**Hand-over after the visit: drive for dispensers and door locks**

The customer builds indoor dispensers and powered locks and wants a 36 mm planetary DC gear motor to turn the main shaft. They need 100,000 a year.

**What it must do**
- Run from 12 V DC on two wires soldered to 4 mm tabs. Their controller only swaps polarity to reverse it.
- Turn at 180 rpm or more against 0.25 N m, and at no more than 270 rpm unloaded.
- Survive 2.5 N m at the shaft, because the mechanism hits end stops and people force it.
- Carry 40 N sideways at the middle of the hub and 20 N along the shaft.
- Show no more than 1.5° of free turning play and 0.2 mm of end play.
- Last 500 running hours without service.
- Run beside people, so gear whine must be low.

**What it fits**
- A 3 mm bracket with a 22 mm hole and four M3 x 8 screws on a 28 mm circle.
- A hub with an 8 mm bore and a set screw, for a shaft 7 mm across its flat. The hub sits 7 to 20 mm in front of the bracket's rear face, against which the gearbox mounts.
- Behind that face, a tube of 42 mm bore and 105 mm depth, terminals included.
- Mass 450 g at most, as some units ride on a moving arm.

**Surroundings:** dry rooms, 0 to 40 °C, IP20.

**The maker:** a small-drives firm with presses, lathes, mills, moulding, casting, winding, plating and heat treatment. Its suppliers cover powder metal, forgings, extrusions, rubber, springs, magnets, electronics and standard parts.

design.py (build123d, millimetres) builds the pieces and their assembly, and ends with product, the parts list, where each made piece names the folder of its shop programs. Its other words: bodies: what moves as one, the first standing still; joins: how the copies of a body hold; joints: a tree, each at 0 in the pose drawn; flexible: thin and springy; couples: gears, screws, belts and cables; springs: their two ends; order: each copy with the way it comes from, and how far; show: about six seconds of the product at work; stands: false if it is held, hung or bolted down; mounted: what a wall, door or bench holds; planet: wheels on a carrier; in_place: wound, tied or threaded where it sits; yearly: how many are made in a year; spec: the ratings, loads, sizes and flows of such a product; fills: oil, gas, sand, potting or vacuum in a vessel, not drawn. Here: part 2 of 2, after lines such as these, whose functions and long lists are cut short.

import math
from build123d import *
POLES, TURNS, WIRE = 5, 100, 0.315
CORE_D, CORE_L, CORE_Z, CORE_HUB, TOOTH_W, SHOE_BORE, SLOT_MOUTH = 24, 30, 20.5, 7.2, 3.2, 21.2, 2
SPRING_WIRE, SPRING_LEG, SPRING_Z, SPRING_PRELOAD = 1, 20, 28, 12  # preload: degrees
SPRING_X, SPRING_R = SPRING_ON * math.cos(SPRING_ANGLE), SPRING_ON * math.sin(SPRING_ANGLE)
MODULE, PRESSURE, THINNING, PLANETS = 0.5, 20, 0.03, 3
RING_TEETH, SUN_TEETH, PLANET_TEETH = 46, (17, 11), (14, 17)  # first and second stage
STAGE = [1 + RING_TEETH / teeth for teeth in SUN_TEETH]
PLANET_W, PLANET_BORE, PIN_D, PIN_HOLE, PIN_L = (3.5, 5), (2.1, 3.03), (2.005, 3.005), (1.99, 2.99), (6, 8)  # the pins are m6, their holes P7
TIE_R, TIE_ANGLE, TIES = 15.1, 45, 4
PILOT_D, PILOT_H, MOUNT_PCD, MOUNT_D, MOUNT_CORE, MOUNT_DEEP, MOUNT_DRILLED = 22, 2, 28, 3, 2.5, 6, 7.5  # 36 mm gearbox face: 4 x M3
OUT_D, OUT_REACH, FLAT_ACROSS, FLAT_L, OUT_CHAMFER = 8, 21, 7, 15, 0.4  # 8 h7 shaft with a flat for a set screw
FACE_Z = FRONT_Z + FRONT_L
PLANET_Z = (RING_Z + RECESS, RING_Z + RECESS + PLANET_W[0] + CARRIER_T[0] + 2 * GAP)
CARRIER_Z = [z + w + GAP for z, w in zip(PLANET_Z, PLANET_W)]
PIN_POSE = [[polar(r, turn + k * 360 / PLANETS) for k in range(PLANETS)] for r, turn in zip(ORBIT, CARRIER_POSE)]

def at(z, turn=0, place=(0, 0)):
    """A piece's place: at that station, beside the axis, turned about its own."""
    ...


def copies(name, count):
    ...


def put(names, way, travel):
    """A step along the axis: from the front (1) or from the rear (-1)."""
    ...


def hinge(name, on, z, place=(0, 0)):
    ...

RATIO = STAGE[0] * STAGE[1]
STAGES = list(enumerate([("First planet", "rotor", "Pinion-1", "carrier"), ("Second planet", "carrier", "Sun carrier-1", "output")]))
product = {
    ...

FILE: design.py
    "joins": [
        ["Flux ring-1", "Can-1", "stake"],
        ["Bush-1", "Can-1", "press"], ["Bush-2", "End plate-1", "press"],
        ["Can-1", "End plate-1", "stake"], ["Brush holder-1", "End plate-1", "stake"],
        *[[copy, "Can-1", "glue"] for copy in copies("Magnet", 2)],
        *[["Brush holder-1", copy, "overmould"] for copy in copies("Terminal", 2)],
        *[[brush, arm, "press"] for brush, arm in zip(copies("Brush", 2), copies("Brush arm", 2))],
        *[[copy, "Motor shaft-1", "press"] for copy in ("Core-1", "Pinion-1")],  # the pinion's seat is knurled
        ["Commutator hub-1", "Motor shaft-1", "glue"],
        *[["Commutator hub-1", copy, "overmould"] for copy in copies("Commutator segment", POLES)],
        *[[copy, "Core-1", "glue"] for copy in ("Fan-1", *copies("Coil", POLES))],  # the winding's varnish
        *[[f"Commutator segment-{(k - end) % POLES + 1}", f"Coil-{k + 1}", "stake"] for k in range(POLES) for end in (0, 1)],  # hot-staked: the electrode shuts the hook and burns off the enamel
        *[[copy, "Sun carrier-1", "press"] for copy in copies("First pin", PLANETS)],
        *[[copy, "Output carrier-1", "press"] for copy in copies("Second pin", PLANETS)],
        ["Output shaft-1", "Output carrier-1", "stake"],
        *[[copy, "Output shaft-1", "press"] for copy in copies("Bearing inner ring", 2)],
        ["Circlip-1", "Output shaft-1", "snap"],
        *[[copy, "Can-1", "glue"] for copy in copies("Motor screw", 2)],  # screwed in with threadlocker
        *[[copy, "Motor flange-1", "glue"] for copy in copies("Tie screw", TIES)],  # class 8.8, screwed in with threadlocker at 0.65 N m
    ],
    "joints": [
        hinge("rotor", "frame", CORE_Z + CORE_L / 2), hinge("carrier", "frame", CARRIER_Z[0]), hinge("output", "frame", FACE_Z),  # the first carrier floats between the planets
        *[hinge(copy.lower(), carrier, PLANET_Z[s] + PLANET_W[s] / 2, place) for s, (name, _, _, carrier) in STAGES for copy, place in zip(copies(name, PLANETS), PIN_POSE[s])],
    ],
    "couples": [
        *[{"follows": carrier, "drive": drive, "ratio": 1 / STAGE[s], "between": [f"{name}-1", sun], "planet": True} for s, (name, drive, sun, carrier) in STAGES],
        *[{"follows": copy.lower(), "drive": carrier, "ratio": -RING_TEETH / PLANET_TEETH[s], "between": [copy, "Ring gear-1"], "planet": True} for s, (name, _, _, carrier) in STAGES for copy in copies(name, PLANETS)],
    ],
    # The spring pushes both magnets against the can's stops with 3 N, and stays between their edges by friction.
    "springs": [{"copy": "Magnet spring-1", **{end: ["frame", list(at(SPRING_Z + SPRING_LEG, 0, (-SPRING_X, leg * SPRING_R)).position)] for end, leg in (("from", 1), ("to", -1))}}],
    "order": [
        {"group": "commutator", "steps": [{"put": copies("Commutator segment", POLES)}, put("Commutator hub-1", 1, 20)]},
        {"group": "rotor", "steps": [  # wound and staked, it is skimmed and balanced on its own journals
            {"put": ["Motor shaft-1"]}, put("Core-1", 1, 50), put("@commutator", -1, 30), put("Spacer-1", 1, 20),
            *[{"put": [copy], "in_place": "wound"} for copy in copies("Coil", POLES)], put("Fan-1", -1, 30), put("Thrust washer-1", -1, 10), put("Thrust washer-2", 1, 15)]},
        *[{"group": f"brush {k}", "steps": [{"put": [f"Brush arm-{k}"]}, {"put": [f"Brush-{k}"], "from": [0, 0, -side], "travel": 3}]} for k, side in ((1, 1), (2, -1))],
        {"group": "brush gear", "steps": [
            {"put": copies("Terminal", 2)}, put("Brush holder-1", -1, 15), put("@brush 1", 1, 8), put("@brush 2", 1, 8),
            {"put": ["Rivet-1", "Rivet-2"], "from": [0, 1, 0], "travel": 4}, {"put": ["Rivet-3", "Rivet-4"], "from": [0, -1, 0], "travel": 4}]},
        {"group": "end cap", "steps": [{"put": ["End plate-1"]}, put("Bush-2", 1, 8), put("@brush gear", 1, 12)]},
        {"group": "carrier", "steps": [{"put": ["Sun carrier-1"]}, put(copies("First pin", PLANETS), -1, 5)]},
        {"group": "output", "steps": [  # each bearing is pressed on by its inner ring, with the shaft standing on the anvil
            {"put": ["Output carrier-1"]}, put(copies("Second pin", PLANETS), -1, 5), put("Output shaft-1", 1, 5), put("Shim-1", 1, 32),
            put(["Bearing inner ring-1", "Bearing outer ring-1"], 1, 32), put("Distance ring-1", 1, 28)]},
        {"group": "gearbox", "steps": [
            {"put": ["Front flange-1"]}, put("@output", -1, 35), put(["Bearing inner ring-2", "Bearing outer ring-2"], 1, 26),
            put("Shim-2", 1, 22), put("Circlip-1", 1, 22), put("Ring gear-1", -1, 10), put(copies("Second planet", PLANETS), -1, 15),
            put("@carrier", -1, 15), put(copies("First planet", PLANETS), -1, 6), put("Wear washer-1", -1, 3)]},
        {"put": ["Can-1"]}, put("Bush-1", -1, 65), put(copies("Magnet", 2), -1, 55), put("Magnet spring-1", -1, 55),
        # Two pins of 1.2 enter opposite slots of the plate at 24 degrees, inside the free arms. Turned to the slots' ends at 64,
        # they hold the brushes 0.5 clear of the commutator (320 MPa in the arms) until the cap is home.
        put("@rotor", -1, 70), put("@end cap", -1, 18),
        put("Flux ring-1", 1, 52), put("Pinion-1", 1, 6),
        put("Motor flange-1", 1, 12), put(copies("Motor screw", 2), 1, 12), put("@gearbox", 1, 8), put(copies("Tie screw", TIES), 1, 30),
    ],
    "show": [{"move": {"rotor": 360 * RATIO}, "seconds": 4, "steady": True}, {"move": {"rotor": 180 * RATIO}, "seconds": 2, "steady": True}],
    "fills": [{"in": "Ring gear-1", "of": "lithium grease", "litres": 0.001},  # spread on teeth and pins
              *[{"in": copy, "of": "bearing oil", "litres": 0.00005} for copy in copies("Bush", 2)]],  # soaked into the pores under vacuum: 18% of the volume
    "stands": False,
    "mounted": ["Front flange-1"],
    "spec": {
        "volts": 12, "watts": 11, "ip": 20, "size": [114, 37.3, 37.1], "grams": 400,
        "mates": [["Front flange-1", f"PCD {MOUNT_PCD}"], ["Front flange-1", f"M{MOUNT_D}"], ["Front flange-1", "planetary 36"], ["Output shaft-1", "shaft 8 with flat"], ["Terminal-1", "solder tab 4"]],
        "work": [{"drive": "rotor", "by": "motor", "out": "output", "travel": 360 / RATIO, "newtons": 300, "rated": 20}],
        "loads": [{"joint": "output", "newton_metres": 3}, {"on": "Output shaft-1", "newtons": 50, "way": [0, 0, -1], "at": list(at(FACE_Z + OUT_REACH - FLAT_L / 2).position)}],
    },
}
